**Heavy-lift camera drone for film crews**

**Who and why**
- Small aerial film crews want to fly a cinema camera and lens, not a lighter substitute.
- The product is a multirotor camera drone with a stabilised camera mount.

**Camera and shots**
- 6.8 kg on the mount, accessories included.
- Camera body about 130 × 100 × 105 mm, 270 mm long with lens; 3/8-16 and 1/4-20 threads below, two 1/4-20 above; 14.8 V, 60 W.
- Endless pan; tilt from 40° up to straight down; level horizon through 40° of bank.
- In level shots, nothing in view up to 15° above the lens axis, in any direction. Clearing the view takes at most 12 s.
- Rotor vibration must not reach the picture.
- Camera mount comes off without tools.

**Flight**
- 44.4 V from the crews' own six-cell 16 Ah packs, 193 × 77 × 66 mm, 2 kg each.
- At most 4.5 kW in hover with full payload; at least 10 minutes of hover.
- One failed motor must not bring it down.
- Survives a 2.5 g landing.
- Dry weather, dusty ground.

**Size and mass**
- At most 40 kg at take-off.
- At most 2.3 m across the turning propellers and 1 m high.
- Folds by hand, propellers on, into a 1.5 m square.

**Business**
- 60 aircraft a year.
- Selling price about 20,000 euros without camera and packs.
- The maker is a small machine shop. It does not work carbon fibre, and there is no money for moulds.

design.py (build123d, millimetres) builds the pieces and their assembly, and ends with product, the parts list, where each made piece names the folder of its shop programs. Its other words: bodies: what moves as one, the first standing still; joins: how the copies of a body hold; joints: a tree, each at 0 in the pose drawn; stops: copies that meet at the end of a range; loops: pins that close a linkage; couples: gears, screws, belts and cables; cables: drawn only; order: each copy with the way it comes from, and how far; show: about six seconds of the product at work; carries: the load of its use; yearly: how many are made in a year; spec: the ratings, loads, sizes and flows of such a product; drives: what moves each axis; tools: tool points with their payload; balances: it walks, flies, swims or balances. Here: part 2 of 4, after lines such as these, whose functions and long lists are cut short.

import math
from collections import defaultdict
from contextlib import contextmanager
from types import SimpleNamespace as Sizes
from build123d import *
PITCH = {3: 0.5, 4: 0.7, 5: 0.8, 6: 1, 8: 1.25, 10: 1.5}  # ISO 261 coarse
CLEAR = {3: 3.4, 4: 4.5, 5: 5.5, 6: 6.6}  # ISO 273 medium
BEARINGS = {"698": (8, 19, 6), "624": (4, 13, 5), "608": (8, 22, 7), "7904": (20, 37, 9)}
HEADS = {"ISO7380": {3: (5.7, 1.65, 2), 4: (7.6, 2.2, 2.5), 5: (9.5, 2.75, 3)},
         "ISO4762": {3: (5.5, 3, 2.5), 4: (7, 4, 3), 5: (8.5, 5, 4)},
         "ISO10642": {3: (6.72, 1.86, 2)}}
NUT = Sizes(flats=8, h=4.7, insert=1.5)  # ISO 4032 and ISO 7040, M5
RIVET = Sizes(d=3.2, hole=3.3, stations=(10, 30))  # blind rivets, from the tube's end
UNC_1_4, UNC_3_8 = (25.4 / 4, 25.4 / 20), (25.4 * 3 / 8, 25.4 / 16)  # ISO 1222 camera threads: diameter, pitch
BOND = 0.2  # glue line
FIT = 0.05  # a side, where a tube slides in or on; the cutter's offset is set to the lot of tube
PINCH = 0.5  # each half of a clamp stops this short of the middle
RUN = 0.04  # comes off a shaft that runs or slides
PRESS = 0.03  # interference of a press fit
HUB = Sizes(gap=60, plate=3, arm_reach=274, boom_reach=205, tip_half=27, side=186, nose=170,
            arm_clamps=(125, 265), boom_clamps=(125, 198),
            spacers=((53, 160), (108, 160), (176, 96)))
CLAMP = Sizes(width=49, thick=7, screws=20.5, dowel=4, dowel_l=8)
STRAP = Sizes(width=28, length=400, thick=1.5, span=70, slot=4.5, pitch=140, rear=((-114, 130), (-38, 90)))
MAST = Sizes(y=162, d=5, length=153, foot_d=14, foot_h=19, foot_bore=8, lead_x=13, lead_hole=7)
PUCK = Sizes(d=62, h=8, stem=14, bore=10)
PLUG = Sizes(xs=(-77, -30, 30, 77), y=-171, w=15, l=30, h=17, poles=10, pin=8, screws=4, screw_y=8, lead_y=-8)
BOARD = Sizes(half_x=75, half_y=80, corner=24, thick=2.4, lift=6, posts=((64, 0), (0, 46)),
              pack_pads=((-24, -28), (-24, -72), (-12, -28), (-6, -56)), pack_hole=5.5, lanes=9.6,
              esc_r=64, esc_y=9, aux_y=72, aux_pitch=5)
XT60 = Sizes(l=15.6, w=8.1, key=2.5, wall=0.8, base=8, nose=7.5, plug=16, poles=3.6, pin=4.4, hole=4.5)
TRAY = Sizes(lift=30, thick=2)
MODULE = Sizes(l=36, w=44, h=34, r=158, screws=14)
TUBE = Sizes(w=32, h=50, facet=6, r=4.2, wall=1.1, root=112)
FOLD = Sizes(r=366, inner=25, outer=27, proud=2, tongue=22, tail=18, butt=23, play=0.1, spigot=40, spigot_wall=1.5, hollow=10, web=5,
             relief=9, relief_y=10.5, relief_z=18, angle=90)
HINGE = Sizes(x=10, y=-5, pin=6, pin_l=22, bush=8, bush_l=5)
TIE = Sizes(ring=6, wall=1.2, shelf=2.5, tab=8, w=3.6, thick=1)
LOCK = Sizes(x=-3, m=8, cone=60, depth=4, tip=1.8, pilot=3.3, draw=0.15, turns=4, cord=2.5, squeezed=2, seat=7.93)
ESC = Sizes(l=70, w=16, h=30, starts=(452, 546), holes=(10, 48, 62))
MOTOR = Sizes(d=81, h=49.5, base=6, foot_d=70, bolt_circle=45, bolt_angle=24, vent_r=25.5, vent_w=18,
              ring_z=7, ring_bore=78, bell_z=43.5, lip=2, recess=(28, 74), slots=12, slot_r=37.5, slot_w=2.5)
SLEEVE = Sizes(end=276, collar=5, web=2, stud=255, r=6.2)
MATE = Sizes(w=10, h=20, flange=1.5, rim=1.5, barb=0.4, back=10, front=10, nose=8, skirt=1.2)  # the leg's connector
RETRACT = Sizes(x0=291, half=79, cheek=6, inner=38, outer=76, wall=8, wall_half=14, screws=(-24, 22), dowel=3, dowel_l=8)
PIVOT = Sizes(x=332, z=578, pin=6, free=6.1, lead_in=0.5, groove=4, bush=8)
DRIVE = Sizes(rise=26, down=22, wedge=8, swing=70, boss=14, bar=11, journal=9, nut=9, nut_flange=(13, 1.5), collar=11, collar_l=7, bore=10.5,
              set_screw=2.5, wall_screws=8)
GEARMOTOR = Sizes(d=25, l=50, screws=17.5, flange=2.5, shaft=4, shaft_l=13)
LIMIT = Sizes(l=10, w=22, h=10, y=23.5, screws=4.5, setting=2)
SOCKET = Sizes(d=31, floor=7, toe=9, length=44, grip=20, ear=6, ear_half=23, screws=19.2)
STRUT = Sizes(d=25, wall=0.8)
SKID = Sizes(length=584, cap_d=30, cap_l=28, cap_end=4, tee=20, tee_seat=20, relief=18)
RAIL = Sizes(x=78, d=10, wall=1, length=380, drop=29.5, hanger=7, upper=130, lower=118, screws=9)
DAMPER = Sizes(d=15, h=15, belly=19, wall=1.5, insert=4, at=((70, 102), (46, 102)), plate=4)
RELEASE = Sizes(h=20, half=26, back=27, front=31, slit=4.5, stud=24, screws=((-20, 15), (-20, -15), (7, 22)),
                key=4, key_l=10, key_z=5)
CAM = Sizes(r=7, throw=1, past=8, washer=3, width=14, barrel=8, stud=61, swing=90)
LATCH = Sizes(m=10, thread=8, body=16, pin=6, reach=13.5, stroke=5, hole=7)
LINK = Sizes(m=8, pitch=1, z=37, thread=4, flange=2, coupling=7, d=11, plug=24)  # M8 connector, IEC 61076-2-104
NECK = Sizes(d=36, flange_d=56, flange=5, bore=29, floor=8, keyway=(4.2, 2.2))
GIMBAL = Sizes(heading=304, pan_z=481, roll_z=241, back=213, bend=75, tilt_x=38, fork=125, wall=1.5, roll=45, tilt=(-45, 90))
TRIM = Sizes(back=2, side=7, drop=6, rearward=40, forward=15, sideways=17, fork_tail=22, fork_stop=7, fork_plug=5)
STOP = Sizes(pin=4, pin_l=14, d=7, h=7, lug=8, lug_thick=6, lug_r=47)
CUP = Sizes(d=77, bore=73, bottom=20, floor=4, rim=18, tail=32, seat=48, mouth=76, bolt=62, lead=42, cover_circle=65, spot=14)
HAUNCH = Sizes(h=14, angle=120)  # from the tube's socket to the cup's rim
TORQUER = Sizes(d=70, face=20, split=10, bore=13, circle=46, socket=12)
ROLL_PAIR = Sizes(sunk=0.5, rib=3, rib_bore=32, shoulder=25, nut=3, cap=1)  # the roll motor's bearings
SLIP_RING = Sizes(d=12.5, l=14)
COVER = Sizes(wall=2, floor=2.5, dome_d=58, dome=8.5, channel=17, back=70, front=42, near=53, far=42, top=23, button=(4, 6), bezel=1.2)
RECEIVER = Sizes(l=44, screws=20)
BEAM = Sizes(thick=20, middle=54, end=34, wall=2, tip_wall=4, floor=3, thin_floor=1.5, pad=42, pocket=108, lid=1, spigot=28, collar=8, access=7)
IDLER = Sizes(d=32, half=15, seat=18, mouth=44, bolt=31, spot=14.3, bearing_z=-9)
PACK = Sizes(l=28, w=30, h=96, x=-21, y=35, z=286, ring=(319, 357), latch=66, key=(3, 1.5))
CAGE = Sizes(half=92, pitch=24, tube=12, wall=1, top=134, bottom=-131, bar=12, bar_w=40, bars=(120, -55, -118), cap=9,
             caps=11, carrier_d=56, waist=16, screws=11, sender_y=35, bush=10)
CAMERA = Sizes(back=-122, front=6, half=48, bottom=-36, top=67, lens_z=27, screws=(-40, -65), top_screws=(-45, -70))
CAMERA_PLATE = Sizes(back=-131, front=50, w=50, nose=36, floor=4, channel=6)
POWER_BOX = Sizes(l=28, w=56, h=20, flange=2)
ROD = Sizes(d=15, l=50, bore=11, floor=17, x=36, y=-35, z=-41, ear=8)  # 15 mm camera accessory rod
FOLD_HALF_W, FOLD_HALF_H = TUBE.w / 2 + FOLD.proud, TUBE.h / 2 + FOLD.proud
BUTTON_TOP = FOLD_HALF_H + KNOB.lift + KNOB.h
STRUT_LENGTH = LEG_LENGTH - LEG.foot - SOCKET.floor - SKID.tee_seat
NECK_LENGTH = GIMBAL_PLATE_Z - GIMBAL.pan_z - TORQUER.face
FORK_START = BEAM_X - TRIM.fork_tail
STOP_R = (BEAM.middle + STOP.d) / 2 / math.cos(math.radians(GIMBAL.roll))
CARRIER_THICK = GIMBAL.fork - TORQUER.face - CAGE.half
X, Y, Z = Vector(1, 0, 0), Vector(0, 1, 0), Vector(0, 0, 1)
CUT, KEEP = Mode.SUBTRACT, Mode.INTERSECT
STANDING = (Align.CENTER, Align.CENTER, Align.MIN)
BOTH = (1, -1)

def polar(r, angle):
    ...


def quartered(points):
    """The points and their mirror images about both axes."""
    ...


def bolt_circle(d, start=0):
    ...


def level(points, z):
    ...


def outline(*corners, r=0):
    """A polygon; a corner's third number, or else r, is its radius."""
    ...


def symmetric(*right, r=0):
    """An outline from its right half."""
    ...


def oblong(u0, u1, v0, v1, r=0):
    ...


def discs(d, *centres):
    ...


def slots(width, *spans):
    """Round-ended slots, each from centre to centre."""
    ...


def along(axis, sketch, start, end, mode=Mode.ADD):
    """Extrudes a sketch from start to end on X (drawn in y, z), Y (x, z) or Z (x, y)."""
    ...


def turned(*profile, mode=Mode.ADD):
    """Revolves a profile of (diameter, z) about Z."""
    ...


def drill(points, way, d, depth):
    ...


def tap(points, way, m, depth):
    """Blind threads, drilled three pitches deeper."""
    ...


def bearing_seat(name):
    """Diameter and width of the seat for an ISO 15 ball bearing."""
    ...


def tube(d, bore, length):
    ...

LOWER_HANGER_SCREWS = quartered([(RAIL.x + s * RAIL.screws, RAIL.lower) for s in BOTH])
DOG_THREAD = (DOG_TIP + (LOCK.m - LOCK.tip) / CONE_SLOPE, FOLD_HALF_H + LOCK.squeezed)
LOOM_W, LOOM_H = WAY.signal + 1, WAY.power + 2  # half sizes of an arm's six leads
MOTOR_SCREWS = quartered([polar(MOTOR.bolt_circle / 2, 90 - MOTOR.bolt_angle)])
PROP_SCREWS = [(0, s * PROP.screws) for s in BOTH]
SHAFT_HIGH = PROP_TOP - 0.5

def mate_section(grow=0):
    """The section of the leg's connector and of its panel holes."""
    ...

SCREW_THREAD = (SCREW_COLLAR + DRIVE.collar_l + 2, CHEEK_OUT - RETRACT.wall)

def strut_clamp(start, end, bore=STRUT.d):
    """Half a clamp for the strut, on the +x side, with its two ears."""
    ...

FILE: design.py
def make_skid_tee():
    r = SOCKET.d / 2
    with BuildPart() as part:
        along(Y, discs(SOCKET.d - 2), -SKID.tee / 2, SKID.tee / 2)
        along(Y, oblong(1 - r, r - 1, 0, r - 1), -SKID.tee / 2, SKID.tee / 2)
        along(Z, discs(SOCKET.d), r - 1, SKID.tee_seat)
        drill(strut_clamp(SKID.tee_seat, SKID.tee_seat + SOCKET.grip), X, 3, SOCKET.ear)
        drill([(0, -r, 0)], Y, STRUT.d + BOND, SOCKET.d)
        drill([(0, 0, SKID.tee_seat)], -Z, SKID.relief, 4.5)
    return part.part


def make_strut():
    return tube(STRUT.d, STRUT.d - 2 * STRUT.wall, STRUT_LENGTH)


def make_skid():
    return tube(STRUT.d, STRUT.d - 2 * STRUT.wall, SKID.length)


# ================================================================ payload frame
DAMPERS = quartered(DAMPER.at)


def make_rail_hanger():
    half, foot = RAIL.hanger / 2, RAIL.screws + 4
    with BuildPart() as part:
        along(Y, symmetric((9, -9, 6), (9, 6, 6), (foot, 17, 6), (foot, RAIL.drop), (4.5, RAIL.drop), (4.5, 11, 4)), -half, half)
        drill([(0, -half, 0)], Y, RAIL.d + 0.2, RAIL.hanger)
        drill([(9, 0, 0)], -X, 4, 9)
        tap([(s * RAIL.screws, 0, RAIL.drop) for s in BOTH], -Z, 3, 8)
    return part.part


def make_payload_rail():
    return tube(RAIL.d, RAIL.d - 2 * RAIL.wall, RAIL.length)


def make_damper_tray():
    with BuildPart() as part:
        along(Z, oblong(-95, 95, -135, 135, 10), 0, HUB.plate)
        along(Z, oblong(-78, 78, -90, 90, 24), 0, HUB.plate, CUT)
        drill(level(DAMPERS, 0), Z, CLEAR[4], HUB.plate)
        drill(level(LOWER_HANGER_SCREWS, 0), Z, CLEAR[3], HUB.plate)
    return part.part


def make_gimbal_plate():
    with BuildPart() as part:
        quarter = ((30, 22, 20), (62, 88, 8), (78, 94, 6), (78, 110, 6), (38, 110, 6), (38, 92, 12), (5, 44, 5))
        along(Z, symmetric(*[(x, -y, r) for x, y, r in quarter[::-1]], *quarter), 0, DAMPER.plate)
        drill([(0, 0, 0)], Z, 20, DAMPER.plate)
        drill(level(DAMPERS + list(RELEASE.screws), 0), Z, CLEAR[4], DAMPER.plate)
    return part.part


def make_quick_release_clamp():
    """A cam lever draws the slit shut. A sprung latch holds the neck until its knob is pulled, and a key sets the pan's zero."""
    c = RELEASE
    with BuildPart() as part:
        along(Z, outline((-c.back, -c.half, 12), (c.front, -c.half, 2), (c.front, c.half, 2), (-c.back, c.half, 12)), 0, c.h)
        drill([(0, 0, 0)], Z, NECK.d, c.h)
        along(Z, oblong(0, c.front, -c.slit / 2, c.slit / 2), 0, c.h, CUT)
        drill([(c.stud, -c.half, c.h / 2)], Y, CLEAR[5], 2 * c.half)
        drill([(0, 0, c.h / 2)], -X, LATCH.m, c.back)
        drill([(0, 0, c.key_z)], Y, c.key - PRESS, c.half)
        tap(level(c.screws, c.h), -Z, 4, 9)
    return part.part


# ================================================================ gimbal
TORQUER_SCREWS, BEAM_SCREWS = bolt_circle(TORQUER.circle), bolt_circle(TORQUER.circle, 45)
COVER_SCREWS = bolt_circle(CUP.cover_circle, 45)
KEYWAY_END = NECK_LENGTH - RELEASE.h + RELEASE.key_z - 1


def make_pan_neck():
    d, top, (width, depth) = NECK.d - RUN, NECK_LENGTH - 0.5, NECK.keyway
    with BuildPart() as part:
        turned((0, 0), (NECK.flange_d, 0), (NECK.flange_d, NECK.flange), (d, NECK.flange), (d, top - 1), (d - 2, top), (0, top))
        drill([(0, 0, top)], -Z, NECK.bore, top - NECK.floor)
        drill([(0, 0, 0)], Z, SLIP_RING.d + BOND, NECK.floor)
        drill(level(BEAM_SCREWS, 0), Z, CLEAR[3], NECK.flange)
        along(Y, slots(width, ((0, KEYWAY_END), (0, NECK_LENGTH))), NECK.d / 2 - depth, NECK.d / 2, CUT)
        drill([(0, 0, NECK_LENGTH - (RELEASE.h + LATCH.hole - LATCH.pin) / 2)], -X, LATCH.hole, NECK.d)
        drill([(0, 0, LINK.z)], Y, LINK.m, NECK.d)
    return part.part


def make_gimbal_housing():
    """The cup of each gimbal motor, with a socket for its tube toward -x. Two haunches lead the overhung load from its rim into the socket."""
    half, (x, y) = CUP.tail / 2, polar(CUP.d / 2, HAUNCH.angle)
    with BuildPart() as part:
        with BuildSketch(Plane.XY.offset(-CUP.bottom)) as plan:
            Circle(CUP.d / 2)
            add(oblong(-CUP.seat, 0, -half - 1, half + 1))
            fillet(plan.vertices().filter_by_position(Axis.X, 1 - CUP.seat, -1), 8)
        extrude(amount=CUP.bottom + CUP.rim)
        along(Z, outline((-CUP.seat, half + 1), (x, y), (x, -y), (-CUP.seat, -half - 1)), CUP.rim - HAUNCH.h, CUP.rim)
        along(X, discs(CUP.tail), -CUP.mouth, -CUP.seat)
        drill([(0, 0, CUP.rim)], -Z, CUP.bore, CUP.rim + CUP.bottom - CUP.floor)
        drill([(-CUP.mouth, 0, 0)], X, STRUT.d + BOND, CUP.mouth - CUP.seat)
        drill([(-CUP.mouth, 0, 0)], X, 20, CUP.mouth - CUP.d / 2)
        drill([(-CUP.lead - 1, 0, -CUP.bottom)], Z, 8, CUP.bottom - 8)
        drill([(-CUP.bolt, 0, 0)], -Y, CLEAR[3], half)
        drill([(-CUP.bolt, -CUP.spot, 0)], -Y, 6.5, half)
        drill([(-CUP.bolt, 0, 0)], Y, 3, half)
        drill([(0, 0, -CUP.bottom)], Z, 37, CUP.floor)
        drill(level(TORQUER_SCREWS, -CUP.bottom), Z, CLEAR[3], CUP.floor)
        drill(level(COVER_SCREWS, -CUP.bottom), Z, 3, CUP.floor)
        drill([(-STOP_R, 0, 0)], Z, STOP.pin - PRESS, CUP.rim)
    return part.part


def wire_dome():
    """The dome under a gimbal housing, with channels to the tube socket and to the side."""
    floor, wall = -CUP.bottom - COVER.floor, COVER.wall
    channels = (((0, 0), (-CUP.lead - 1, 0)), ((0, 0), (0, -CUP.lead - 2)))
    along(Z, discs(COVER.dome_d), floor - COVER.dome, floor)
    along(Z, slots(COVER.channel, *channels), floor - COVER.dome, -CUP.bottom)
    along(Z, discs(COVER.dome_d - 2 * wall), floor - COVER.dome + wall, -CUP.bottom, CUT)
    along(Z, slots(COVER.channel - 2 * wall, *channels), floor - COVER.dome + wall, -CUP.bottom, CUT)
    drill(level(COVER_SCREWS, floor), Z, CLEAR[3], COVER.floor)


def make_gimbal_motor_cover():
    with BuildPart() as part:
        along(Z, discs(CUP.d), -CUP.bottom - COVER.floor, -CUP.bottom)
        wire_dome()
    return part.part


def pan_plan(inset=0):
    back, front, near, far = inset - COVER.back, COVER.front - inset, inset - COVER.near, COVER.far - inset
    return outline((back, near, 6 - inset), (front, near, 18 - inset), (front, far, 18 - inset), (back, far, 6 - inset))


LID_SCREWS = ((-64, 36), (-64, -30), (33, 33), (35, -36))


def make_pan_cover():
    floor = -CUP.bottom - COVER.floor
    with BuildPart() as part:
        along(Z, pan_plan(), floor, COVER.top)
        fillet(part.edges().group_by(Axis.Z)[0], 2)
        along(Z, pan_plan(COVER.wall), -CUP.bottom, COVER.top, CUT)
        along(Z, discs(10.5, *LID_SCREWS), -CUP.bottom, COVER.top)
        drill(level(LID_SCREWS, COVER.top), -Z, 2.3, 10)
        along(X, slots(CUP.tail + 1, ((0, 0), (0, COVER.top))), -COVER.back, COVER.wall - COVER.back, CUT)
        along(Y, oblong(-63, 23, -19, 22, 6) - oblong(-58, 18, -14, 17, 3), -COVER.near - COVER.bezel, -COVER.near)
        along(Y, oblong(-36, -6, -7, 13, 4), -COVER.near, 0.8 - COVER.near, CUT)
        drill([(COVER.button[0], -COVER.near, COVER.button[1])], Y, 12, COVER.wall)
        drill([(COVER.front, s * RECEIVER.screws, 0) for s in BOTH], -X, CLEAR[3], COVER.wall)
        drill([(COVER.front, -RECEIVER.screws, 10)], -X, 6, COVER.wall)
        wire_dome()
    return part.part


def make_pan_lid():
    with BuildPart() as part:
        along(Z, pan_plan(), 0, COVER.floor)
        fillet(part.edges().group_by(Axis.Z)[-1], 1.5)
        drill([(0, 0, 0)], Z, NECK.flange_d + 2, COVER.floor)
        drill(level(LID_SCREWS, 0), Z, CLEAR[3], COVER.floor)
    return part.part


PAN_TUBE_DROP = GIMBAL.pan_z - GIMBAL.roll_z


def make_pan_tube():
    with BuildPart() as part:
        with BuildLine(Plane.XZ):
            FilletPolyline((-CUP.seat, 0), (-GIMBAL.back, 0), (-GIMBAL.back, CUP.seat - PAN_TUBE_DROP), radius=GIMBAL.bend)
        with BuildSketch(Plane.YZ.offset(-CUP.seat)):
            Circle(STRUT.d / 2)
            Circle(STRUT.d / 2 - GIMBAL.wall, mode=CUT)
        sweep()
        drill([(-CUP.bolt, -STRUT.d, 0), (-GIMBAL.back, -STRUT.d, CUP.bolt - PAN_TUBE_DROP)], Y, CLEAR[3], 2 * STRUT.d)
    return part.part


def make_battery_holder():
    """Sits on the upright of the pan tube; z = 0 is the floor of its two pockets, each with a sprung latch and a key."""
    low, high = (z - PACK.z for z in PACK.ring)
    l, w = PACK.l / 2 + 0.3, PACK.w / 2 + 0.3
    with BuildPart() as part:
        along(Z, discs(STRUT.d + 7), low, high)
        along(Z, oblong(-16, -6, -PACK.y, PACK.y), low, high)
        for y in (PACK.y, -PACK.y):
            along(Z, oblong(PACK.x - l - 2, PACK.x + l + 2, y - w - 2, y + w + 2, 6), -3, high)
            along(Z, oblong(PACK.x - l, PACK.x + l, y - w, y + w, 4), 0, high, CUT)
            back, front, (key_w, key_h) = PACK.x - l, PACK.x + l, PACK.key
            along(Y, outline((front, 0), (front, high), (front - key_h, high - key_h), (front - key_h, 0)), y - key_w / 2, y + key_w / 2)
            along(X, slots(1.5, *[((y + s * 9, high - 24), (y + s * 9, high)) for s in BOTH]), back - 2, back, CUT)
            along(Y, outline((back, PACK.latch - 1.4), (back + 1.3, PACK.latch - 0.1), (back + 1.3, PACK.latch + 0.3), (back, PACK.latch + 3)), y - 5, y + 5)
        drill([(0, 0, low)], Z, STRUT.d + 2 * BOND, high - low)
    return part.part


def beam_plan(inset, tip_inset, end, r):
    """The roll beam seen from the front: deep at the motor and tapering to the fork."""
    middle, tip = BEAM.middle / 2 - inset, BEAM.end / 2 - tip_inset
    return symmetric((40, -middle, 60), (90, -tip, 60), (end, -tip, r), (end, tip, r), (90, tip, 60), (40, middle, 60))


BEAM_ENDS = [(s * GIMBAL.fork, 0) for s in BOTH]


def beam_outline():
    return beam_plan(0, 0, GIMBAL.fork + BEAM.end / 2, BEAM.end / 2 - 1)


def make_roll_beam():
    """With its lid it is a torsion box; the walls, whose edges take the glue, thicken as the box narrows."""
    with BuildPart() as part:
        along(X, beam_outline(), 0, BEAM.thick)
        along(X, beam_plan(BEAM.wall, BEAM.tip_wall, BEAM.pocket, 7), BEAM.floor, BEAM.thick, CUT)
        for s in BOTH:
            along(X, outline((s * BEAM.pad, -22), (s * (BEAM.pocket - 2), -9), (s * (BEAM.pocket - 2), 9), (s * BEAM.pad, 22), r=7),
                  BEAM.thin_floor, BEAM.floor, CUT)
        drill([(0, y, z) for y, z in BEAM_ENDS], X, BEAM.spigot, BEAM.thick)
        drill([(0, 0, 0)], X, TORQUER.bore, BEAM.floor)
        drill([(0, y, z) for y, z in BEAM_SCREWS], X, CLEAR[3], BEAM.floor)
    return part.part


def make_roll_beam_lid():
    """The fork sockets place it and hold its ends. The motor's screws and the leads go in and out through its holes."""
    with BuildPart() as part:
        along(Z, beam_outline(), 0, BEAM.lid)
        along(Z, slots(12, ((-4, 0), (8, 0)), ((82, 0), (96, 0))), 0, BEAM.lid, CUT)
        drill(level(BEAM_ENDS, 0), Z, BEAM.spigot + 2 * BOND, BEAM.lid)
        drill(level(BEAM_SCREWS, 0), Z, BEAM.access, BEAM.lid)
    return part.part


def make_fork_socket():
    """Pressed into the beam. The fork tube slides through it to balance the pan axis, and a cap clamps it."""
    low, bore = -BEAM.thick - BEAM.lid, STRUT.d + 2 * FIT
    with BuildPart() as part:
        along(Z, discs(BEAM.spigot + 2 * PRESS), low, 0)
        chamfer(part.edges().sort_by(Axis.Z)[0], 0.5)
        along(Z, discs(SOCKET.d), 0, BEAM.collar)
        drill([(0, 0, BEAM.collar)], -Z, bore, BEAM.collar - low)
        drill(strut_clamp(BEAM.collar, BEAM.collar + SOCKET.grip, bore), X, 3, SOCKET.ear)
    return part.part


def fork_tube(seat, bolt):
    """A spring pin through its tail keeps it from leaving its socket."""
    reach = GIMBAL.tilt_x - FORK_START
    with BuildPart() as part:
        add(tube(STRUT.d, STRUT.d - 2 * STRUT.wall, reach - seat))
        drill([(-STRUT.d / 2, 0, reach - bolt)], X, CLEAR[3], STRUT.d)
        drill([(-STRUT.d / 2, 0, TRIM.fork_stop)], X, 3, STRUT.d)
    return part.part


def make_motor_fork_tube():
    return fork_tube(CUP.seat, CUP.bolt)


def make_idler_fork_tube():
    return fork_tube(IDLER.seat, IDLER.bolt)


def make_tilt_idler():
    r = IDLER.d / 2
    seat, width = bearing_seat("608")
    with BuildPart() as part:
        along(Z, outline((-r, -r), (r, -r, r - 1), (r, r, r - 1), (-r, r)), -IDLER.half - 1, IDLER.half + 1)
        along(X, discs(IDLER.d - 0.5), -IDLER.mouth, -r)
        drill([(-IDLER.mouth, 0, 0)], X, STRUT.d + BOND, IDLER.mouth - IDLER.seat)
        drill([(0, 0, IDLER.bearing_z + width)], -Z, seat, IDLER.d)
        drill([(0, 0, -r)], Z, 18, IDLER.d)
        drill([(-IDLER.bolt, 0, 0)], Y, CLEAR[3], r)
        drill([(-IDLER.bolt, IDLER.spot, 0)], Y, 6.5, r)
        drill([(-IDLER.bolt, 0, 0)], -Y, 3, r)
    return part.part


def cage_grooves(y):
    return discs(CAGE.tube, *[(s * CAGE.pitch / 2, y) for s in BOTH])


def carrier(plan, centre):
    """y = 0 is the plane of the cage tubes."""
    along(Y, plan, PINCH, CARRIER_THICK)
    along(Z, cage_grooves(0), -CAGE.carrier_d, CAGE.carrier_d, CUT)
    drill([(0, 0, s * CAGE.caps) for s in BOTH], Y, 4, CARRIER_THICK)
    drill([(0, 0, 0)], Y, centre, CARRIER_THICK)


def make_tilt_carrier():
    """Its back lies on the tilt motor; its two lugs meet the housing's buffer at the ends of the tilt."""
    beside = math.degrees(math.asin((STOP.lug + STOP.d) / 2 / STOP_R))
    with BuildPart() as part:
        with BuildSketch() as lugs:
            Circle(CAGE.carrier_d / 2)
            for end in GIMBAL.tilt:
                add(slots(STOP.lug, ((0, 0), polar(STOP.lug_r - STOP.lug / 2, 180 + end + math.copysign(beside, end)))))
            fillet([v for v in lugs.vertices() if v.X < CAGE.carrier_d / 4 and math.hypot(v.X, v.Y) < CAGE.carrier_d / 2 + 1], 7)
        along(Y, lugs.sketch, CARRIER_THICK - STOP.lug_thick, CARRIER_THICK)
        carrier(discs(CAGE.carrier_d), CAGE.bush)
        drill([(x, 0, z) for x, z in TORQUER_SCREWS], Y, CLEAR[3], CARRIER_THICK)
        drill([(x, 0, z) for x, z in TORQUER_SCREWS], Y, 6.5, CARRIER_THICK - 7)
    return part.part


def make_idler_carrier():
    half = CAGE.caps + CAGE.bar / 2
    with BuildPart() as part:
        carrier(oblong(-CAGE.bar_w / 2, CAGE.bar_w / 2, -half, half, 2), 6)
    return part.part


def make_cage_clamp_cap():
    with BuildPart() as part:
        along(Z, symmetric((CAGE.bar_w / 2, PINCH), (CAGE.bar_w / 2, CAGE.cap, 6)), -CAGE.bar / 2, CAGE.bar / 2)
        along(Z, cage_grooves(0), -CAGE.bar, CAGE.bar, CUT)
        drill([(0, 0, 0)], Y, CLEAR[4], CAGE.cap)
    return part.part


def make_cage_bar():
    w, waist, h, end, slide = CAGE.bar_w / 2, CAGE.waist / 2, CAGE.bar / 2, CAGE.half - PINCH, CAGE.screws + TRIM.sideways
    with BuildPart() as part:
        along(Z, symmetric((w, -end), (w, 10 - end, 3), (waist, 22 - end, 8), (waist, end - 22, 8), (w, end - 10, 3), (w, end)), -h, h)
        for s in BOTH:
            along(Z, cage_grooves(s * CAGE.half), -h, h, CUT)
            tap([(0, s * end, 0)], -s * Y, 4, 9)
            along(Z, slots(10, ((0, s * 46), (0, s * 71))), -h, h, CUT)
        along(Z, slots(CLEAR[5], ((0, -slide), (0, slide))), -h, h, CUT)
        drill([(-w, s * CAGE.sender_y, 0) for s in BOTH], X, CLEAR[5], CAGE.bar_w)
    return part.part


def make_cage_tube():
    return tube(CAGE.tube, CAGE.tube - 2 * CAGE.wall, CAGE.top - CAGE.bottom)


CAMERA_PLATE_THICK = CAMERA.bottom - CAGE.bars[1] - CAGE.bar / 2


def make_camera_plate():
    """Stays on the camera, by 3/8-16 and 1/4-20 screws (ISO 1222), and carries the lens rod. Two screws from under the
    middle bar draw it down by nuts that slide in its channels."""
    p, thick, (first, second) = CAMERA_PLATE, CAMERA_PLATE_THICK, CAMERA.screws
    half, nose, neck, ear = p.w / 2, p.nose / 2, -TRIM.forward - 10, ROD.y - ROD.d / 2
    tracks = [((-TRIM.forward, s * CAGE.screws), (TRIM.rearward, s * CAGE.screws)) for s in BOTH]
    with BuildPart() as part:
        along(Z, outline((p.back, -half, 5), (neck, -half, 5), (neck + 10, -nose, 7), (ROD.x - ROD.ear, -nose, 4), (ROD.x - ROD.ear, ear, 1),
                         (ROD.x, ear, 1), (ROD.x, -nose, 4), (p.front, -nose, 5), (p.front, nose, 5), (neck + 10, nose, 7), (neck, half, 5),
                         (p.back, half, 5)), 0, thick)
        along(Z, oblong(p.back + 3, neck, 3 - half, half - 3, 7), 0, thick - p.floor, CUT)
        along(Z, slots(10, ((first - 6, 0), (first + 6, 0))), 0, thick, CUT)
        along(Z, slots(7, ((second - 6, 0), (second + 6, 0))), 0, thick, CUT)
        along(Z, slots(8, ((-TRIM.forward, 0), (TRIM.rearward, 0)), *[((second - 20, s * 16), (second - 8, s * 16)) for s in BOTH]), 0, thick, CUT)
        along(Z, slots(CLEAR[5], *tracks), 0, thick, CUT)
        along(Z, slots(NUT.flats + BOND, *[((a - 1.5, y), (b + 1.5, y)) for (a, y), (b, _) in tracks]), thick - p.channel, thick, CUT)
        drill([(ROD.x, ROD.y, ROD.z - CAMERA.bottom + thick)], -X, CLEAR[5], ROD.ear)
    return part.part


BRACKET_HIGH, BRACKET_FLOOR = CAGE.bars[0] - CAGE.bar / 2 - CAMERA.top, 4


def make_top_bracket():
    """Ties the camera's two 1/4-20 top threads to the upper cage bar; its slot lets both screws follow the plate's travel."""
    half, (first, second) = CAGE.screws + 5, CAMERA.top_screws
    tail = second - TRIM.rearward - 12
    with BuildPart() as part:
        along(Y, outline((tail, 0), (-25, 0), (8, 8), (8, BRACKET_HIGH), (-8, BRACKET_HIGH), (-8, 27, 7), (-84, 22, 7), (tail, 4)), -half, half)
        along(Z, oblong(tail + 4, -16, 2.5 - half, half - 2.5, 7), BRACKET_FLOOR, BRACKET_HIGH, CUT)
        along(Z, slots(7, ((second - TRIM.rearward, 0), (first + TRIM.forward, 0))), 0, BRACKET_FLOOR, CUT)
        drill([(x, -half, 13) for x in (-72, -54, -36)] + [(-18, -half, 14), (-2, -half, 16)], Y, 13, 2 * half)
        tap([(0, s * CAGE.screws, BRACKET_HIGH) for s in BOTH], -Z, 5, 10)
    return part.part


def make_lens_rod():
    with BuildPart() as part:
        turned((0, 0), (ROD.d, 0), (ROD.d, ROD.l - 0.5), (ROD.d - 1, ROD.l), (0, ROD.l))
        tap([(0, 0, 0)], Z, 5, 11)
        drill([(0, 0, ROD.floor)], Z, ROD.bore, ROD.l)
    return part.part


# ================================================================ bought parts
def make_screw(standard, m, length):
    with BuildPart() as part:
        if standard == "ISO4026":
            height, key = 0, m / 2
            along(Z, discs(m), -length, 0)
        elif standard == "ISO10642":
            (d, sunk, key), height = HEADS[standard][m], 0
            turned((0, -length), (m, -length), (m, -sunk), (d, 0), (0, 0))
        else:
            d, height, key = HEADS[standard][m]
            crown = [(d, 0.15 * height), (0.9 * d, 0.45 * height), (0.5 * d, height)] if standard == "ISO7380" else [(d, height)]
            turned((0, -length), (m, -length), (m, 0), (d, 0), *crown, (0, height))
        with BuildSketch(Plane.XY.offset(height)):
            RegularPolygon(key / 2, 6, major_radius=False)
        extrude(amount=-0.35 * m, mode=CUT)
    return part.part


def revolved(*profile):
    with BuildPart() as part:
        turned(*profile)
    return part.part


def hexagon(flats):
    with BuildSketch() as sketch:
        RegularPolygon(flats / 2, 6, major_radius=False)
    return sketch.sketch


def make_nut(locking=False):
    with BuildPart() as part:
        along(Z, hexagon(NUT.flats), 0, NUT.h)
        if locking:
            along(Z, discs(NUT.flats - 1), NUT.h, NUT.h + NUT.insert)
        Hole(5 / 2)
    return part.part


RIVET_GRIP = TUBE.wall + BOND + FOLD.spigot_wall


def make_blind_rivet():
    d, grip = RIVET.d, RIVET_GRIP
    return revolved((0, -grip - 2.5), (d, -grip - 2.5), (1.4 * d, -grip - 1), (1.4 * d, -grip), (d, -grip), (d, 0), (2 * d, 0), (2 * d, 0.3), (d, 1), (0, 1))


def make_fold_pin():
    with BuildPart() as part:
        along(Z, discs(HINGE.pin), 0, HINGE.pin_l)
        chamfer(part.edges().filter_by(GeomType.CIRCLE), 0.4)
        drill([(0, 0, HINGE.pin_l)], -Z, 4 - PITCH[4], 8)
    return part.part


def make_friction_ring():
    with BuildPart() as part:
        Torus((LOCK.m + LOCK.cord) / 2, LOCK.cord / 2)
    return part.part


def make_cable_tie():
    low, t = -LOOM_H - TIE.shelf, TIE.thick
    with BuildPart() as part:
        along(X, symmetric((LOOM_W + t, low - t, t), (LOOM_W + t, LOOM_H + t, 3 + t)), 0, TIE.w)
        along(X, oblong(-2.5, 2.5, low - 5, low), 0, TIE.w)
        along(X, symmetric((LOOM_W, low), (LOOM_W, LOOM_H, 3)), 0, TIE.w, CUT)
    return part.part


def xt60_section(inset=0):
    """Two corners are cut off at the minus pole, as its key."""
    w, l = XT60.w / 2 - inset, XT60.l / 2 - inset
    return symmetric((w - XT60.key, -l), (w, XT60.key - l), (w, l))


def make_rotor_socket():
    with BuildPart() as part:
        along(Z, xt60_section(), 0, XT60.base)
        along(Z, xt60_section(XT60.wall - PRESS / 2), XT60.base, XT60.base + XT60.nose)
        along(Z, discs(XT60.pin, *[(0, s * XT60.poles) for s in BOTH]), -BOARD.thick - 1, 0)
    return part.part


def make_rotor_plug():
    with BuildPart() as part:
        along(Z, xt60_section(), 0, XT60.plug)
        along(Z, xt60_section(XT60.wall), 0, XT60.nose, CUT)
    return part.part


def panel_connector():
    """A body that snaps into a panel whose face is x = 0, and floats there."""
    under, w = -SLEEVE.web - 0.1, MATE.w / 2
    along(X, mate_section(), -MATE.back, 0)
    along(X, mate_section(MATE.rim), 0, MATE.flange)
    for s in BOTH:
        along(Z, outline((under, s * w), (under, s * (w + BOND + MATE.barb)), (under - 3, s * w)), -3, 3)


def make_leg_socket():
    with BuildPart() as part:
        panel_connector()
        along(X, mate_section(), MATE.flange, MATE.front)
        along(X, mate_section(-1), MATE.front - MATE.nose - BOND, MATE.front, CUT)
    return part.part


def make_leg_plug():
    with BuildPart() as part:
        panel_connector()
        along(X, mate_section(-1 - FIT), MATE.flange, MATE.flange + MATE.nose)
        chamfer(part.faces().sort_by(Axis.X)[-1].edges(), 1)
    return part.part


def make_camera_screw(d):
    with BuildPart() as part:
        turned((0, -10), (d, -10), (d, 0), (1.75 * d, 0), (1.75 * d, 2), (d, 3.5), (0, 3.5))
        with BuildSketch(Plane.XY.offset(3.5)):
            RegularPolygon(2, 6, major_radius=False)
        extrude(amount=-2.5, mode=CUT)
    return part.part


def make_bearing_ring(name, inner):
    bore, outside, width = BEARINGS[name]
    race = bore + 0.32 * (outside - bore)
    return tube(race, bore, width) if inner else tube(outside, race + 0.1, width)


def make_e_clip():
    with BuildPart() as part:
        add(tube(9, PIVOT.groove, 0.7))
        along(Z, oblong(0, 5, -1.6, 1.6), 0, 0.7, CUT)
    return part.part


def make_board_post(length):
    with BuildPart() as part:
        along(Z, hexagon(5.5), 0, length)
        Hole(1.5)
    return part.part


def make_case(l, w, h, holes=(), r=3):
    """A cased electronic unit standing on z = 0, with M3 threads in its underside."""
    with BuildPart() as part:
        along(Z, oblong(-l / 2, l / 2, -w / 2, w / 2, r), 0, h)
        chamfer(part.edges().group_by(Axis.Z)[-1], min(1.5, r / 2))
        if holes:
            drill(level(holes, 0), Z, 3, 7)
    return part.part


MODULE_HOLES = [(0, s * MODULE.screws) for s in BOTH]
PLUG_HOLES = [(s * PLUG.screws, PLUG.screw_y) for s in BOTH]
ESC_HOLES = [(x - ESC.l / 2, 0) for x in ESC.holes]
LIMIT_HOLES = [(0, s * LIMIT.screws) for s in BOTH]


def make_pack_plug(plus):
    """Plus is a socket and minus a shrouded pin, so that a pack can't be plugged in reversed."""
    mouth = (0, -PLUG.l / 2, PLUG.h - PLUG.w / 2)
    with BuildPart() as part:
        along(Y, symmetric((PLUG.w / 2, 0, 1), (PLUG.w / 2, PLUG.h, 6)), -PLUG.l / 2, PLUG.l / 2)
        drill([mouth], Y, PLUG.pin if plus else PLUG.pin + 4, 14)
        if not plus:
            along(Y, discs(PLUG.pin, mouth[::2]), mouth[1] + 2, 0)
        drill(level(PLUG_HOLES, 0), Z, 3, 7)
    return part.part


def make_strap(loop):
    """A slack loop through two slots of the deck; z = 0 is the deck's top."""
    x, under, t = STRAP.span / 2, -HUB.plate - STRAP.thick / 2, STRAP.thick / 2
    middle = Edge.make_spline([Vector(*p) for p in ((-x, 1), *loop, (x, 1))], tangents=[Y, -Y])
    with BuildPart() as part:
        with BuildSketch(Plane.XZ):
            for grow, mode in ((t, Mode.ADD), (-t, CUT)):
                with BuildLine():
                    Spline([middle @ (k / 24) + (middle % (k / 24)).rotate(Axis.Z, 90) * grow for k in range(25)])
                    Polyline((x + grow, 1), (x + grow, under - grow), (-x - grow, under - grow), (-x - grow, 1))
                make_face(mode=mode)
        extrude(amount=STRAP.width / 2, both=True)
    return part.part


def make_satellite_antenna():
    top = PUCK.stem + PUCK.h
    return revolved((MAST.d + BOND, 0), (8, 0), (10, PUCK.stem - 5), (26, PUCK.stem - 1), (PUCK.d - 4, PUCK.stem), (PUCK.d, PUCK.stem + 2),
                    (PUCK.d, top - 3), (PUCK.d - 14, top), (0, top), (0, PUCK.bore), (MAST.d + BOND, PUCK.bore))


def make_skid_cap():
    with BuildPart() as part:
        along(Z, discs(SKID.cap_d), -SKID.cap_end, SKID.cap_l - SKID.cap_end)
        fillet(part.edges().sort_by(Axis.Z)[0], 3)
        chamfer(part.edges().sort_by(Axis.Z)[-1], 1.5)
        drill([(0, 0, 0)], Z, STRUT.d - 0.7, SKID.cap_l)
    return part.part


def make_gearmotor():
    with BuildPart() as part:
        along(X, discs(GEARMOTOR.d), -GEARMOTOR.l, 0)
        along(X, slots(12, ((-GEARMOTOR.screws, 0), (GEARMOTOR.screws, 0))), -GEARMOTOR.flange, 0)
        drill([(0, s * GEARMOTOR.screws, 0) for s in BOTH], -X, CLEAR[3], GEARMOTOR.flange)
        drill([(0, 0, 0)], -X, GEARMOTOR.shaft + 0.05, 10)
    return part.part


def make_gearmotor_shaft():
    with BuildPart() as part:
        along(X, discs(GEARMOTOR.shaft - 0.02), -9.9, GEARMOTOR.shaft_l - 1)
        along(X, oblong(-2, 2, 1.5, 3), 3, GEARMOTOR.shaft_l, CUT)
    return part.part


def make_damper():
    d, belly, h, insert, inside = DAMPER.d, DAMPER.belly, DAMPER.h, DAMPER.insert, DAMPER.belly - 2 * DAMPER.wall
    return revolved((4, 0), (d, 0), (d, 2), (belly, 5), (belly, h - 5), (d, h - 2), (d, h), (4, h),
                    (4, h - insert), (inside - 3, h - insert), (inside, h - 6), (inside, 6), (inside - 3, insert), (4, insert))


CAM_LOBE = polar(CAM.throw, CAM.past - 90)
CAM_PIVOT = CAM.washer + CAM.r - CAM_LOBE[1]


def make_clamp_stud():
    with BuildPart() as part:
        along(Z, discs(5), -CAM.stud, CAM_PIVOT)
        along(Z, discs(CAM.width - 1), 0, CAM.washer)
        along(Y, discs(CAM.barrel, (0, CAM_PIVOT)), -CAM.width / 2, CAM.width / 2)
    return part.part


def make_clamp_lever():
    """Shut, its cam is past centre and its handle lies on the clamp."""
    half = CAM.width / 2
    with BuildPart() as part:
        along(Y, discs(2 * CAM.r, (CAM_LOBE[0], CAM.washer + CAM.r)), -half, half)
        along(Y, slots(5, ((-4, CAM_PIVOT + 2), (-36, 2.5)), ((-36, 2.5), (-52, 7))), -4.5, 4.5)
        along(Z, oblong(-2.6, 2 * CAM.r, -2.6, 2.6), 0, CAM_PIVOT + 2.6, CUT)
        drill([(0, -half, CAM_PIVOT)], Y, CAM.barrel + FIT, CAM.width)
    return part.part


def make_latch_body():
    with BuildPart() as part:
        along(Z, discs(LATCH.m), -LATCH.thread, LATCH.body)
        along(Z, hexagon(13), 0, 4)
        Hole((LATCH.pin + FIT) / 2)
        drill([(0, 0, 1)], Z, LATCH.pin + 2.1, 2 + LATCH.stroke)
    return part.part


def make_latch_pin():
    """The rising neck pushes it back by the bevel on its underside."""
    d, tip, knob = LATCH.pin, -LATCH.reach, LATCH.body
    with BuildPart() as part:
        turned((0, tip), (d, tip), (d, 1), (d + 2, 1), (d + 2, 3), (d, 3), (d, knob), (10, knob), (10, knob + 5), (18, knob + 8), (18, knob + 12), (0, knob + 12))
        along(X, outline((-d / 2, tip), (LATCH.stroke - d / 2, tip), (-d / 2, tip + LATCH.stroke)), -d, d, CUT)
    return part.part


def make_link_socket():
    top = LINK.flange + LINK.coupling
    return revolved((0, -LINK.thread), (LINK.m, -LINK.thread), (LINK.m, 0), (LINK.d, 0), (LINK.d, LINK.flange), (LINK.m, LINK.flange), (LINK.m, top), (0, top))


def make_link_plug():
    return revolved((LINK.m, 0), (LINK.d, 0), (LINK.d, 10), (9, 11), (6, LINK.plug), (0, LINK.plug), (0, LINK.coupling + 1), (LINK.m, LINK.coupling + 1))


TORQUER_BASE = CUP.floor - CUP.bottom


def make_gimbal_motor_case():
    with BuildPart() as part:
        turned((20.1, TORQUER_BASE), (TORQUER.d, TORQUER_BASE), (TORQUER.d, TORQUER.split), (20.1, TORQUER.split))
        along(Z, oblong(TORQUER.socket, TORQUER.socket + 5, -6, 6), TORQUER_BASE - 11, TORQUER_BASE)
        drill(level(TORQUER_SCREWS, TORQUER_BASE), Z, 3, 7)
    return part.part


def make_gimbal_motor_output():
    low, under = TORQUER_BASE + 1, TORQUER.split + 0.1
    with BuildPart() as part:
        turned((TORQUER.bore, low), (20, low), (20, under), (TORQUER.d, under), (TORQUER.d, TORQUER.face), (TORQUER.bore, TORQUER.face))
        drill(level(TORQUER_SCREWS, TORQUER.face), -Z, 3, 7)
    return part.part


ROLL_BORE, ROLL_SEAT, ROLL_WIDTH = BEARINGS["7904"]
ROLL_FRONT = TORQUER.split - ROLL_PAIR.sunk - ROLL_WIDTH
ROLL_REAR = ROLL_FRONT - ROLL_PAIR.rib - ROLL_WIDTH


def make_roll_motor_case():
    """Two angular contact bearings, back to back on its rib, carry the overhung camera: 20 N m at rest, 50 in a landing."""
    with BuildPart() as part:
        add(make_gimbal_motor_case())
        along(Z, discs(ROLL_SEAT), TORQUER_BASE + ROLL_PAIR.cap, ROLL_REAR + ROLL_WIDTH, CUT)
        along(Z, discs(ROLL_PAIR.rib_bore), ROLL_REAR + ROLL_WIDTH, ROLL_FRONT, CUT)
        along(Z, discs(ROLL_SEAT), ROLL_FRONT, TORQUER.split, CUT)
    return part.part

def make_roll_motor_output():
    """A nut on its shaft preloads the two bearings against a shoulder."""
    collar = discs(ROLL_PAIR.shoulder) - discs(ROLL_BORE)
    with BuildPart() as part:
        add(make_gimbal_motor_output())
        along(Z, collar, ROLL_FRONT + ROLL_WIDTH, TORQUER.face)
        along(Z, collar, ROLL_REAR - ROLL_PAIR.nut, ROLL_REAR)
    return part.part


def make_gimbal_controller():
    inside = COVER.wall - COVER.near
    with BuildPart() as part:
        along(Y, oblong(-56, 20, -10, 20, 3), inside, inside + 8)
        along(Y, discs(11, COVER.button), -COVER.near - 1, inside)
    return part.part


def make_gimbal_receiver():
    half = RECEIVER.screws + 5
    with BuildPart() as part:
        along(Y, outline((0, -20, 2), (26, -22, 10), (RECEIVER.l, -10, 6), (RECEIVER.l, 14, 3), (18, 14, 2), (16, 28, 4), (0, 28, 2)), -half, half)
        with Locations(Plane((RECEIVER.l - 4, -12, 10), z_dir=(0.5, 0, 1))):
            Cylinder(2.5, 19, align=STANDING)
        drill([(0, s * RECEIVER.screws, 0) for s in BOTH], X, 3, 7)
    return part.part


def make_gimbal_battery():
    key_w, key_h = PACK.key
    with BuildPart() as part:
        add(make_case(PACK.l, PACK.w, PACK.h, r=4))
        along(X, oblong(-6, 6, PACK.latch - 1.15, PACK.latch + 3), -PACK.l / 2, 1.3 - PACK.l / 2, CUT)
        along(Z, oblong(PACK.l / 2 - key_h, PACK.l / 2, -key_w / 2 - 0.4, key_w / 2 + 0.4), 0, PACK.h, CUT)
    return part.part


def make_camera_body():
    c = CAMERA
    with BuildPart() as part:
        along(X, oblong(-c.half, c.half, c.bottom, c.top, 8), c.back, c.front)
        chamfer(part.edges().group_by(Axis.X)[0], 3)
        for s in BOTH:
            along(Y, oblong(-94, -72, c.bottom + 14, c.top - 12, 2), s * c.half, s * (c.half - 2), CUT)
            along(Y, oblong(c.back + 6, -100, 0, c.top - 14, 2), s * c.half, s * (c.half + 2))
        along(Y, discs(34, (-38, 18)), -c.half - 3, -c.half)
        along(Y, discs(24, (-38, 18)), -c.half - 3, -c.half - 2, CUT)
        along(Y, discs(6, (-108, 16), (-108, 28), (-108, 40)), -c.half - 4, -c.half)
        drill([(c.screws[0], 0, c.bottom)], Z, UNC_3_8[0], 8)
        drill([(c.screws[1], 0, c.bottom)], Z, UNC_1_4[0], 8)
        drill([(x, 0, c.top) for x in c.top_screws], -Z, UNC_1_4[0], 8)
    return part.part


def make_lens_mount():
    with BuildPart() as part:
        turned((0, 0), (70, 0), (70, 8), (76, 8), (76, 26), (70, 26), (70, 30), (78, 30), (78, 38), (0, 38))
        with Locations((0, 0, 17)), PolarLocations(39, 8, 22.5):
            Box(5, 9, 14)
    return part.part


def make_lens():
    return revolved((0, 0), (74, 0), (74, 16), (80, 18), (82, 26), (100, 32), (106, 32), (106, 38), (101, 38), (101, 44), (106, 46), (106, 68),
                    (103, 68), (103, 71), (106, 71), (106, 88), (104, 90), (104, 102), (96, 102), (84, 90), (50, 94), (0, 96))


FOCUS_X, FOCUS_FOOT, FOCUS_SCREW = 66, -60, (9, ROD.y + 16, ROD.z)
FOCUS_PINION = (-41.5, CAMERA.lens_z - math.sqrt(66 ** 2 - 41.5 ** 2))


def make_focus_drive():
    rod = (ROD.y, ROD.z)
    with BuildPart() as part:
        along(X, slots(24, (rod, FOCUS_PINION)), 0, 18)
        along(X, discs(26, FOCUS_PINION), 10, 16)
        along(X, oblong(rod[0] - 10, rod[0] + 10, FOCUS_FOOT, rod[1]), 0, 18)
        along(X, oblong(rod[0], rod[0] + 21, rod[1] - 7, rod[1] + 7), 0, 18)
        along(X, oblong(rod[0], rod[0] + 21, rod[1] - PINCH, rod[1] + PINCH), 0, 18, CUT)
        drill([(0, *rod)], X, ROD.d, 18)
        drill([FOCUS_SCREW], -Z, CLEAR[4], 7)
        drill([FOCUS_SCREW], Z, 4, 7)
    return part.part


def make_video_sender():
    with BuildPart() as part:
        along(Y, oblong(-64, 0, -8, 57, 4), -42, 42)
        along(X, discs(14, (-26, 24), (26, 24)), -86, -64)
        drill([(0, s * CAGE.sender_y, 0) for s in BOTH], -X, 5, 11)
    return part.part


def make_fork_plug():
    grip, length = STRUT.d - 2 * STRUT.wall + 2 * PRESS, TRIM.fork_plug
    return revolved((0, -1.5), (STRUT.d - 1, -1.5), (STRUT.d, 0), (grip, 0), (grip, length - 1), (grip - 1, length), (grip - 3, length), (grip - 3, 0), (0, 0))


def make_power_box():
    b = POWER_BOX
    with BuildPart() as part:
        along(X, oblong(-b.w / 2, b.w / 2, -b.h / 2, b.h / 2, 3), 0, b.l)
        chamfer(part.faces().sort_by(Axis.X)[-1].edges(), 1.5)
        along(X, slots(CAGE.bar, ((-CAGE.sender_y, 0), (CAGE.sender_y, 0))), 0, b.flange)
        drill([(0, s * CAGE.sender_y, 0) for s in BOTH], X, CLEAR[5], b.flange)
    return part.part


def make_arming_switch():
    return revolved((0, -14), (12, -14), (12, 0), (15, 0), (15, 2), (8, 2), (8, 5), (0, 5))


def make_switch_nut():
    with BuildPart() as part:
        along(Z, hexagon(14), 0, 2.5)
        Hole(6)
    return part.part


def make_grommet(hole, wall):
    """For a hole in a wall that lies from z = 0 up."""
    bore, rim = hole - 2, hole + 3
    return revolved((bore, -1), (rim, -1), (rim, 0), (hole, 0), (hole, wall), (rim, wall), (rim, wall + 1), (bore, wall + 1))


def make_cable_bush(hole, length):
    return tube(hole - 2 * FIT, hole - 1, length)


def make_slip_ring_case():
    d, top = SLIP_RING.d, SLIP_RING.l
    return revolved((6.1, 0), (d, 0), (d, top), (0, top), (0, top - 1.95), (8.1, top - 1.95), (8.1, 1.95), (6.1, 1.95))


def make_slip_ring_rotor():
    return revolved((0, -5), (6, -5), (6, 2), (8, 2), (8, SLIP_RING.l - 2), (0, SLIP_RING.l - 2))


def make_tilt_axle():
    return revolved((0, -35.5), (13, -35.5), (13, -30), (8 - RUN, -30), (8 - RUN, 0), (6, 0), (6, 10), (0, 10))


def make_lid_screw():
    return revolved((0, -9.5), (0.6, -9.5), (2.9, -7.2), (2.9, 0), (5.5, 0), (5.5, 1.4), (3.6, 2.4), (0, 2.4))


# ================================================================ pieces
BLACK, RED, BRIGHT, CARBON = "#141416 anodised", "#a8141a anodised", "aluminium", "#2b2c2e plastic"
AL, HARD_AL, TUBE_AL = "aluminium 6061-T6", "aluminium 7075-T6", "aluminium 6063-T6"
LAMINATE = "phenolic laminate"
MADE = (
    (LAMINATE, CARBON, "Bottom plate, Top plate, Battery deck, Controller tray, Damper tray"),
    (TUBE_AL, "#2b2c2e anodised", "Inner arm tube, Outer arm tube, Side boom, Leg boom"),
    (AL, "#2b2c2e anodised", "Strut, Skid, Payload rail, Pan tube, Motor fork tube, Idler fork tube, Cage tube, Roll beam, Roll beam lid"),
    (HARD_AL, "#2b2c2e anodised", "Mast"),
    (HARD_AL, BRIGHT, "Fold fork, Fold tongue"),
    (AL, BRIGHT, "Arm end plug, Ring cap, Ring base, Boom sleeve, Propeller adapter, Propeller cap"),
    (AL, RED, "Motor cradle, Cradle post, Lock button, Thumb nut, Strut clamp cap, Deck standoff"),
    (AL, BLACK, "Hub saddle, Hub clamp cap, Hub spacer, Mast foot, Heat sink strip, Gimbal plate, Boom saddle, Retract plate, "
                "Outer cheek, Motor wall, Thrust wall, Rail hanger, Quick release clamp, Pan neck, Gimbal housing, "
                "Fork socket, Tilt idler, Tilt carrier, Idler carrier, Cage clamp cap, Cage bar, Camera plate, Top bracket, Lens rod"),
    (HARD_AL, BLACK, "Inner cheek, Leg lever, Strut socket, Skid tee"),
    ("stainless steel 420", "steel", "Crosshead, Pivot pin"),
    ("stainless steel 303", "steel", "Lock dog, Lead screw"),
    ("phosphor bronze", "bronze", "Crosshead nut"),
    ("acetal (POM)", "black plastic", "Pivot bush"),
    ("PA12", "black plastic", "Gimbal motor cover, Battery holder, Cable clamp, Leg bulkhead"),
    ("PA12", "#3a3d42 plastic", "Pan cover, Pan lid"),
    ("FR4", "black plastic", "Distribution board"),
)
PIECES = {name: {"folder": name.lower().replace(" ", "_"), "material": material, "finish": finish}
          for material, finish, names in MADE for name in names.split(", ")}
PIECES["Boom ring cap"] = {**PIECES["Ring cap"], "finish": BLACK}
PIECES["Fork clamp cap"] = {**PIECES["Strut clamp cap"], "finish": BLACK}


def threads(points, way, d, depth, male=False, pitch=None):
    return [{"male": male, "d": d, "pitch": pitch or PITCH[d], "from": list(p), "to": list(Vector(p) + way * depth)} for p in points]


PIECES["Lock dog"]["threads"] = threads([(0, 0, DOG_THREAD[0])], Z, LOCK.m, DOG_THREAD[1] - DOG_THREAD[0], True)
PIECES["Fold fork"]["threads"] = [t for s in BOTH for t in threads([(LOCK.x, 0, s * FOLD_HALF_H)], -Z * s, LOCK.m, FOLD_HALF_H - FOLD.tongue / 2)]
PIECES["Lead screw"]["threads"] = threads([(0, 0, SCREW_THREAD[0])], Z, 6, SCREW_THREAD[1] - SCREW_THREAD[0], True)
PIECES["Crosshead nut"]["threads"] = threads([(0, 0, -DRIVE.boss / 2)], Z, 6, DRIVE.boss + DRIVE.nut_flange[1])


def buy(names, sold_as, finish=None, grams=None, **more):
    for name in names.split(", "):
        PIECES[name] = {key: value for key, value in {"bought": sold_as, "finish": finish, "grams": grams, **more}.items() if value}


def m3(holes, z=0, way=Z):
    return threads(level(holes, z), way, 3, 7)


MOTOR_NAME = "brushless outrunner motor 7215, 135 rpm/V, 44.4 V 80 A, balanced, with its bearings"
LEVER_NAME = "cam lever with M5 stud and thrust washer, 1 mm lift"
LATCH_NAME = "spring latch plunger M10, bevelled 6 mm pin, 5 mm stroke, 8 to 18 N"
GEARMOTOR_NAME = "DC gear motor 25 mm with two-hole flange, 12 V 1.5 A, 47:1, 270 rpm, 0.28 N m"
TORQUER_NAME = "brushless gimbal motor 70 x 36, hollow shaft, with bearings, encoder and driver, 14.8 V 5 A"
ROLL_MOTOR_NAME = "brushless gimbal motor 70 x 36, hollow shaft, with two preloaded 25 degree angular contact bearings 7904, encoder and driver, 14.8 V 5 A"
FOCUS_NAME = "lens focus motor with encoder, 14.8 V 1 A"
CAMERA_NAME = "cinema camera with PL prime lens, 14.8 V 60 W"
buy("Motor base", MOTOR_NAME, BLACK, 98, threads=threads(level(MOTOR_SCREWS, 0), Z, 4, MOTOR.base))
buy("Stator stack", MOTOR_NAME, "steel", 190, material="steel")
buy("Stator winding", MOTOR_NAME, "copper", 110, material="copper")
buy("Motor shaft", MOTOR_NAME, "steel", 37, material="steel", threads=threads([(0, 0, SHAFT_HIGH)], -Z, 5, 10))
buy("Motor bell", MOTOR_NAME, BLACK, 34, threads=threads(level(PROP_SCREWS, MOTOR.h), -Z, 3, MOTOR.h - MOTOR.bell_z))
buy("Rotor magnet ring", MOTOR_NAME, "#141416 paint", 114, material="steel")
buy("Screw bearing inner ring, Screw bearing outer ring", "sealed ball bearing 698-2RS", "steel", material="steel")
buy("Tip bearing inner ring, Tip bearing outer ring", "sealed ball bearing 624-2RS", "steel", material="steel")
buy("Idler bearing inner ring, Idler bearing outer ring", "sealed ball bearing 608-2RS", "steel", material="steel")
buy("Propeller CCW", "carbon propeller 27 x 8.8 with winglets, CCW", "#3a3a38 plastic", 100, material="carbon fibre")
buy("Propeller CW", "carbon propeller 27 x 8.8 with winglets, CW", "#3a3a38 plastic", 100, material="carbon fibre")
buy("Speed controller", "brushless speed controller ESC 80 A, 12S 50 V, in aluminium case", "black paint", 110, threads=m3(ESC_HOLES))
buy("Fold bush", "steel-backed PTFE bush ISO 3547, 6 x 8 x 5, bore 6.04 as fitted", "bronze", 0.8, material="steel")
buy("Fold pin", f"hardened dowel with pulling thread ISO 8735 {HINGE.pin} x {HINGE.pin_l}", "steel", 4.3, material="steel")
buy("Lock friction ring", f"ORING {LOCK.m}x{LOCK.cord}", material="rubber EPDM")
buy("Arm rivet", f"blind rivet ISO 15983 {RIVET.d} x 6, stainless", "blackened steel", 0.5, material="steel", set=True)
buy("Cable tie", f"cable tie {TIE.w} x 100", "black plastic", 0.3, material="PA6", flexible=True)
buy("Rotor socket", "XT60 board socket, upright, 60 V 60 A", "yellow plastic", 3.5)
buy("Rotor plug", "XT60 cable plug, 60 V 60 A", "yellow plastic", 3.5)
buy("Leg socket", "blind-mate panel socket, snap-in, 8 poles, 5 A", "black plastic", 3, material="PA6")
buy("Leg plug", "blind-mate panel plug, snap-in, 8 poles, 5 A", "black plastic", 3, material="PA6")
buy("Cheek dowel", f"ISO2338 {RETRACT.dowel}x{RETRACT.dowel_l}")
buy("Release key", f"ISO2338 {RELEASE.key}x{RELEASE.key_l}")
buy("Stop pin", f"ISO2338 {STOP.pin}x{STOP.pin_l}")
buy("Stop buffer", f"rubber sleeve {STOP.d} x {STOP.h} for a {STOP.pin} mm pin", "black rubber", 0.2, material="rubber EPDM")
buy("Fork stop pin", "spring pin ISO 8752 3 x 30", "blackened steel", 1, material="steel")
buy("Fork plug", "round tube insert 25", "black plastic", 1, material="LDPE")
buy("Washer", "ISO7089 M5")
buy("Slide nut", "ISO4032 M5")
buy("Clamp nut", "ISO7040 M5")
buy("Clamp dowel", f"ISO2338 {CLAMP.dowel}x{CLAMP.dowel_l}")
buy("Boom stud with nylon patch", f"ROD M6x{2 * BUTTON_TOP:g}")
buy("Pivot clip", f"DIN6799 {PIVOT.groove}")
buy("Leg gearmotor", GEARMOTOR_NAME, "dark grey paint", 90)
buy("Leg gearmotor shaft", GEARMOTOR_NAME, "steel", 3)
buy("Limit switch", "inductive limit switch, flat, 5 to 24 V", "black plastic", 4, threads=m3(LIMIT_HOLES))
buy("Skid cap", "rubber tube ferrule 25", "black rubber", 9, material="rubber EPDM")
buy("Payload damper", "hollow silicone damper ball 19 x 17.5, 4 N/mm, 8 mm travel, M4 inserts", "black rubber", 6, material="silicone",
    threads=threads([(0, 0, 0)], Z, 4, DAMPER.insert) + threads([(0, 0, DAMPER.h)], -Z, 4, DAMPER.insert))
buy("Clamp lever", LEVER_NAME, "black paint", 10)
buy("Clamp stud", LEVER_NAME, "steel", 17, threads=threads([(0, 0, -CAM.stud)], Z, 5, 20, True))
buy("Latch body", LATCH_NAME, "blackened steel", 10, threads=threads([(0, 0, 0)], -Z, LATCH.m, LATCH.thread, True))
buy("Latch pin", LATCH_NAME, "blackened steel", 9)
buy("Link socket", "M8 panel socket, 6 poles, 2 A", "steel", 4,
    threads=threads([(0, 0, 0)], -Z, LINK.m, LINK.thread, True, LINK.pitch) + threads([(0, 0, LINK.flange)], Z, LINK.m, LINK.coupling, True, LINK.pitch))
buy("Link plug", "M8 cable plug, 6 poles, 2 A", "black plastic", 5, threads=threads([(0, 0, 0)], Z, LINK.m, LINK.coupling + 1, pitch=LINK.pitch))
buy("Board spacer", f"nylon spacer 6 x 3.2 x {BOARD.lift}", "white plastic", 0.2, material="PA6")
buy("Tray post", f"hexagon spacer M3 x {TRAY.lift}", "aluminium", 1.3, material=AL, threads=threads([(0, 0, 0)], Z, 3, TRAY.lift))
buy("Flight controller", "flight controller with three inertial units and barometer, 5 V 3 W", "#d8641c plastic", 75)
buy("Radio", "radio module for control or telemetry, 5 V 1 W", "#55565c plastic", 35, threads=m3(MODULE_HOLES))
buy("Retract controller", "two-channel DC motor driver 12 V 5 A with limit inputs", "black plastic", 35, threads=m3(MODULE_HOLES))
buy("Avionics regulator", "step-down regulator 60 V to 5 V 3 A", "black paint", 25, threads=m3(MODULE_HOLES))
buy("Leg regulator", "step-down regulator 60 V to 12 V 5 A", "black paint", 25, threads=m3(MODULE_HOLES))
buy("Pack plug", "anti-spark battery socket, one 8 mm pole, for 6 AWG, 60 V 250 A", "#c8242a plastic", 12, threads=m3(PLUG_HOLES))
buy("Pack minus plug", "battery plug, one shrouded 8 mm pole, for 6 AWG, 60 V 250 A", "black plastic", 12, threads=m3(PLUG_HOLES))
buy("Arming switch", "push switch M12, 5 V", "red plastic", 4, threads=threads([(0, 0, 0)], -Z, 12, 10, True, 0.75))
buy("Switch nut", "panel nut M12 x 0.75", "steel", 1, material="steel", threads=threads([(0, 0, 0)], Z, 12, 2.5, pitch=0.75))
buy("Boom grommet", "rubber grommet for a 12 mm hole", "black rubber", 0.3, material="rubber EPDM")
CABLE_BUSHES = {"Housing cable bush": (8, 10), "Beam cable bush": (TORQUER.bore, BEAM.floor), "Carrier cable bush": (CAGE.bush, CARRIER_THICK - PINCH)}
for bush, (hole, length) in CABLE_BUSHES.items():
    buy(bush, f"nylon cable bush {hole} x {length}", "white plastic", 0.1, material="PA6")
buy("Satellite antenna", "satellite receiver and compass puck, 5 V", "black plastic", 35)
buy("Battery strap, Front battery strap", f"hook and loop battery strap {STRAP.width} x {STRAP.length}", "black fabric", 12, material="fabric", flexible=True)
buy("Gimbal motor case", TORQUER_NAME, "#141416 paint", 170, threads=m3(TORQUER_SCREWS, TORQUER_BASE))
buy("Gimbal motor output", TORQUER_NAME, "#141416 paint", 90, threads=m3(TORQUER_SCREWS, TORQUER.face, -Z))
buy("Roll motor case", ROLL_MOTOR_NAME, "#141416 paint", 116, threads=m3(TORQUER_SCREWS, TORQUER_BASE))
buy("Roll motor output", ROLL_MOTOR_NAME, "#141416 paint", 90, threads=m3(TORQUER_SCREWS, TORQUER.face, -Z))
buy("Roll bearing outer ring", ROLL_MOTOR_NAME, "steel", 24, material="steel")
buy("Roll bearing inner ring", ROLL_MOTOR_NAME, "steel", 13, material="steel")
buy("Slip ring case, Slip ring rotor", "capsule slip ring 12.5 mm, 6 ways, 2 A", "black plastic", 3)
buy("Gimbal controller", "three-axis gimbal controller with power switch and 5 V outlet, 14.8 V 25 A", "light grey plastic", 35)
buy("Gimbal receiver", "gimbal radio receiver with antenna, 5 V", "black plastic", 60,
    threads=threads([(0, s * RECEIVER.screws, 0) for s in BOTH], X, 3, 7))
buy("Gimbal battery", "lithium polymer gimbal pack 14.8 V 1.3 Ah 30 A with protection and thermistor", "black plastic", 140)
buy("Inertial unit", "gimbal inertial sensor, 5 V", "black plastic", 10)
buy("Camera power box", "power splitter 14.8 V 10 A, three fused outlets and a regulated 5 V CAN port", "black plastic", 40)
buy("Tilt axle", "shoulder screw ISO 7379 8 x 30 M6", "blackened steel", 18, material="steel", threads=threads([(0, 0, 0)], Z, 6, 10, True))
buy("Lid screw", "TAPPING 2.9x9.5", "blackened steel")
buy("Camera screw", "camera screw 1/4-20 x 10", "steel", 4, material="steel", threads=threads([(0, 0, 0)], -Z, UNC_1_4[0], 10, True, UNC_1_4[1]))
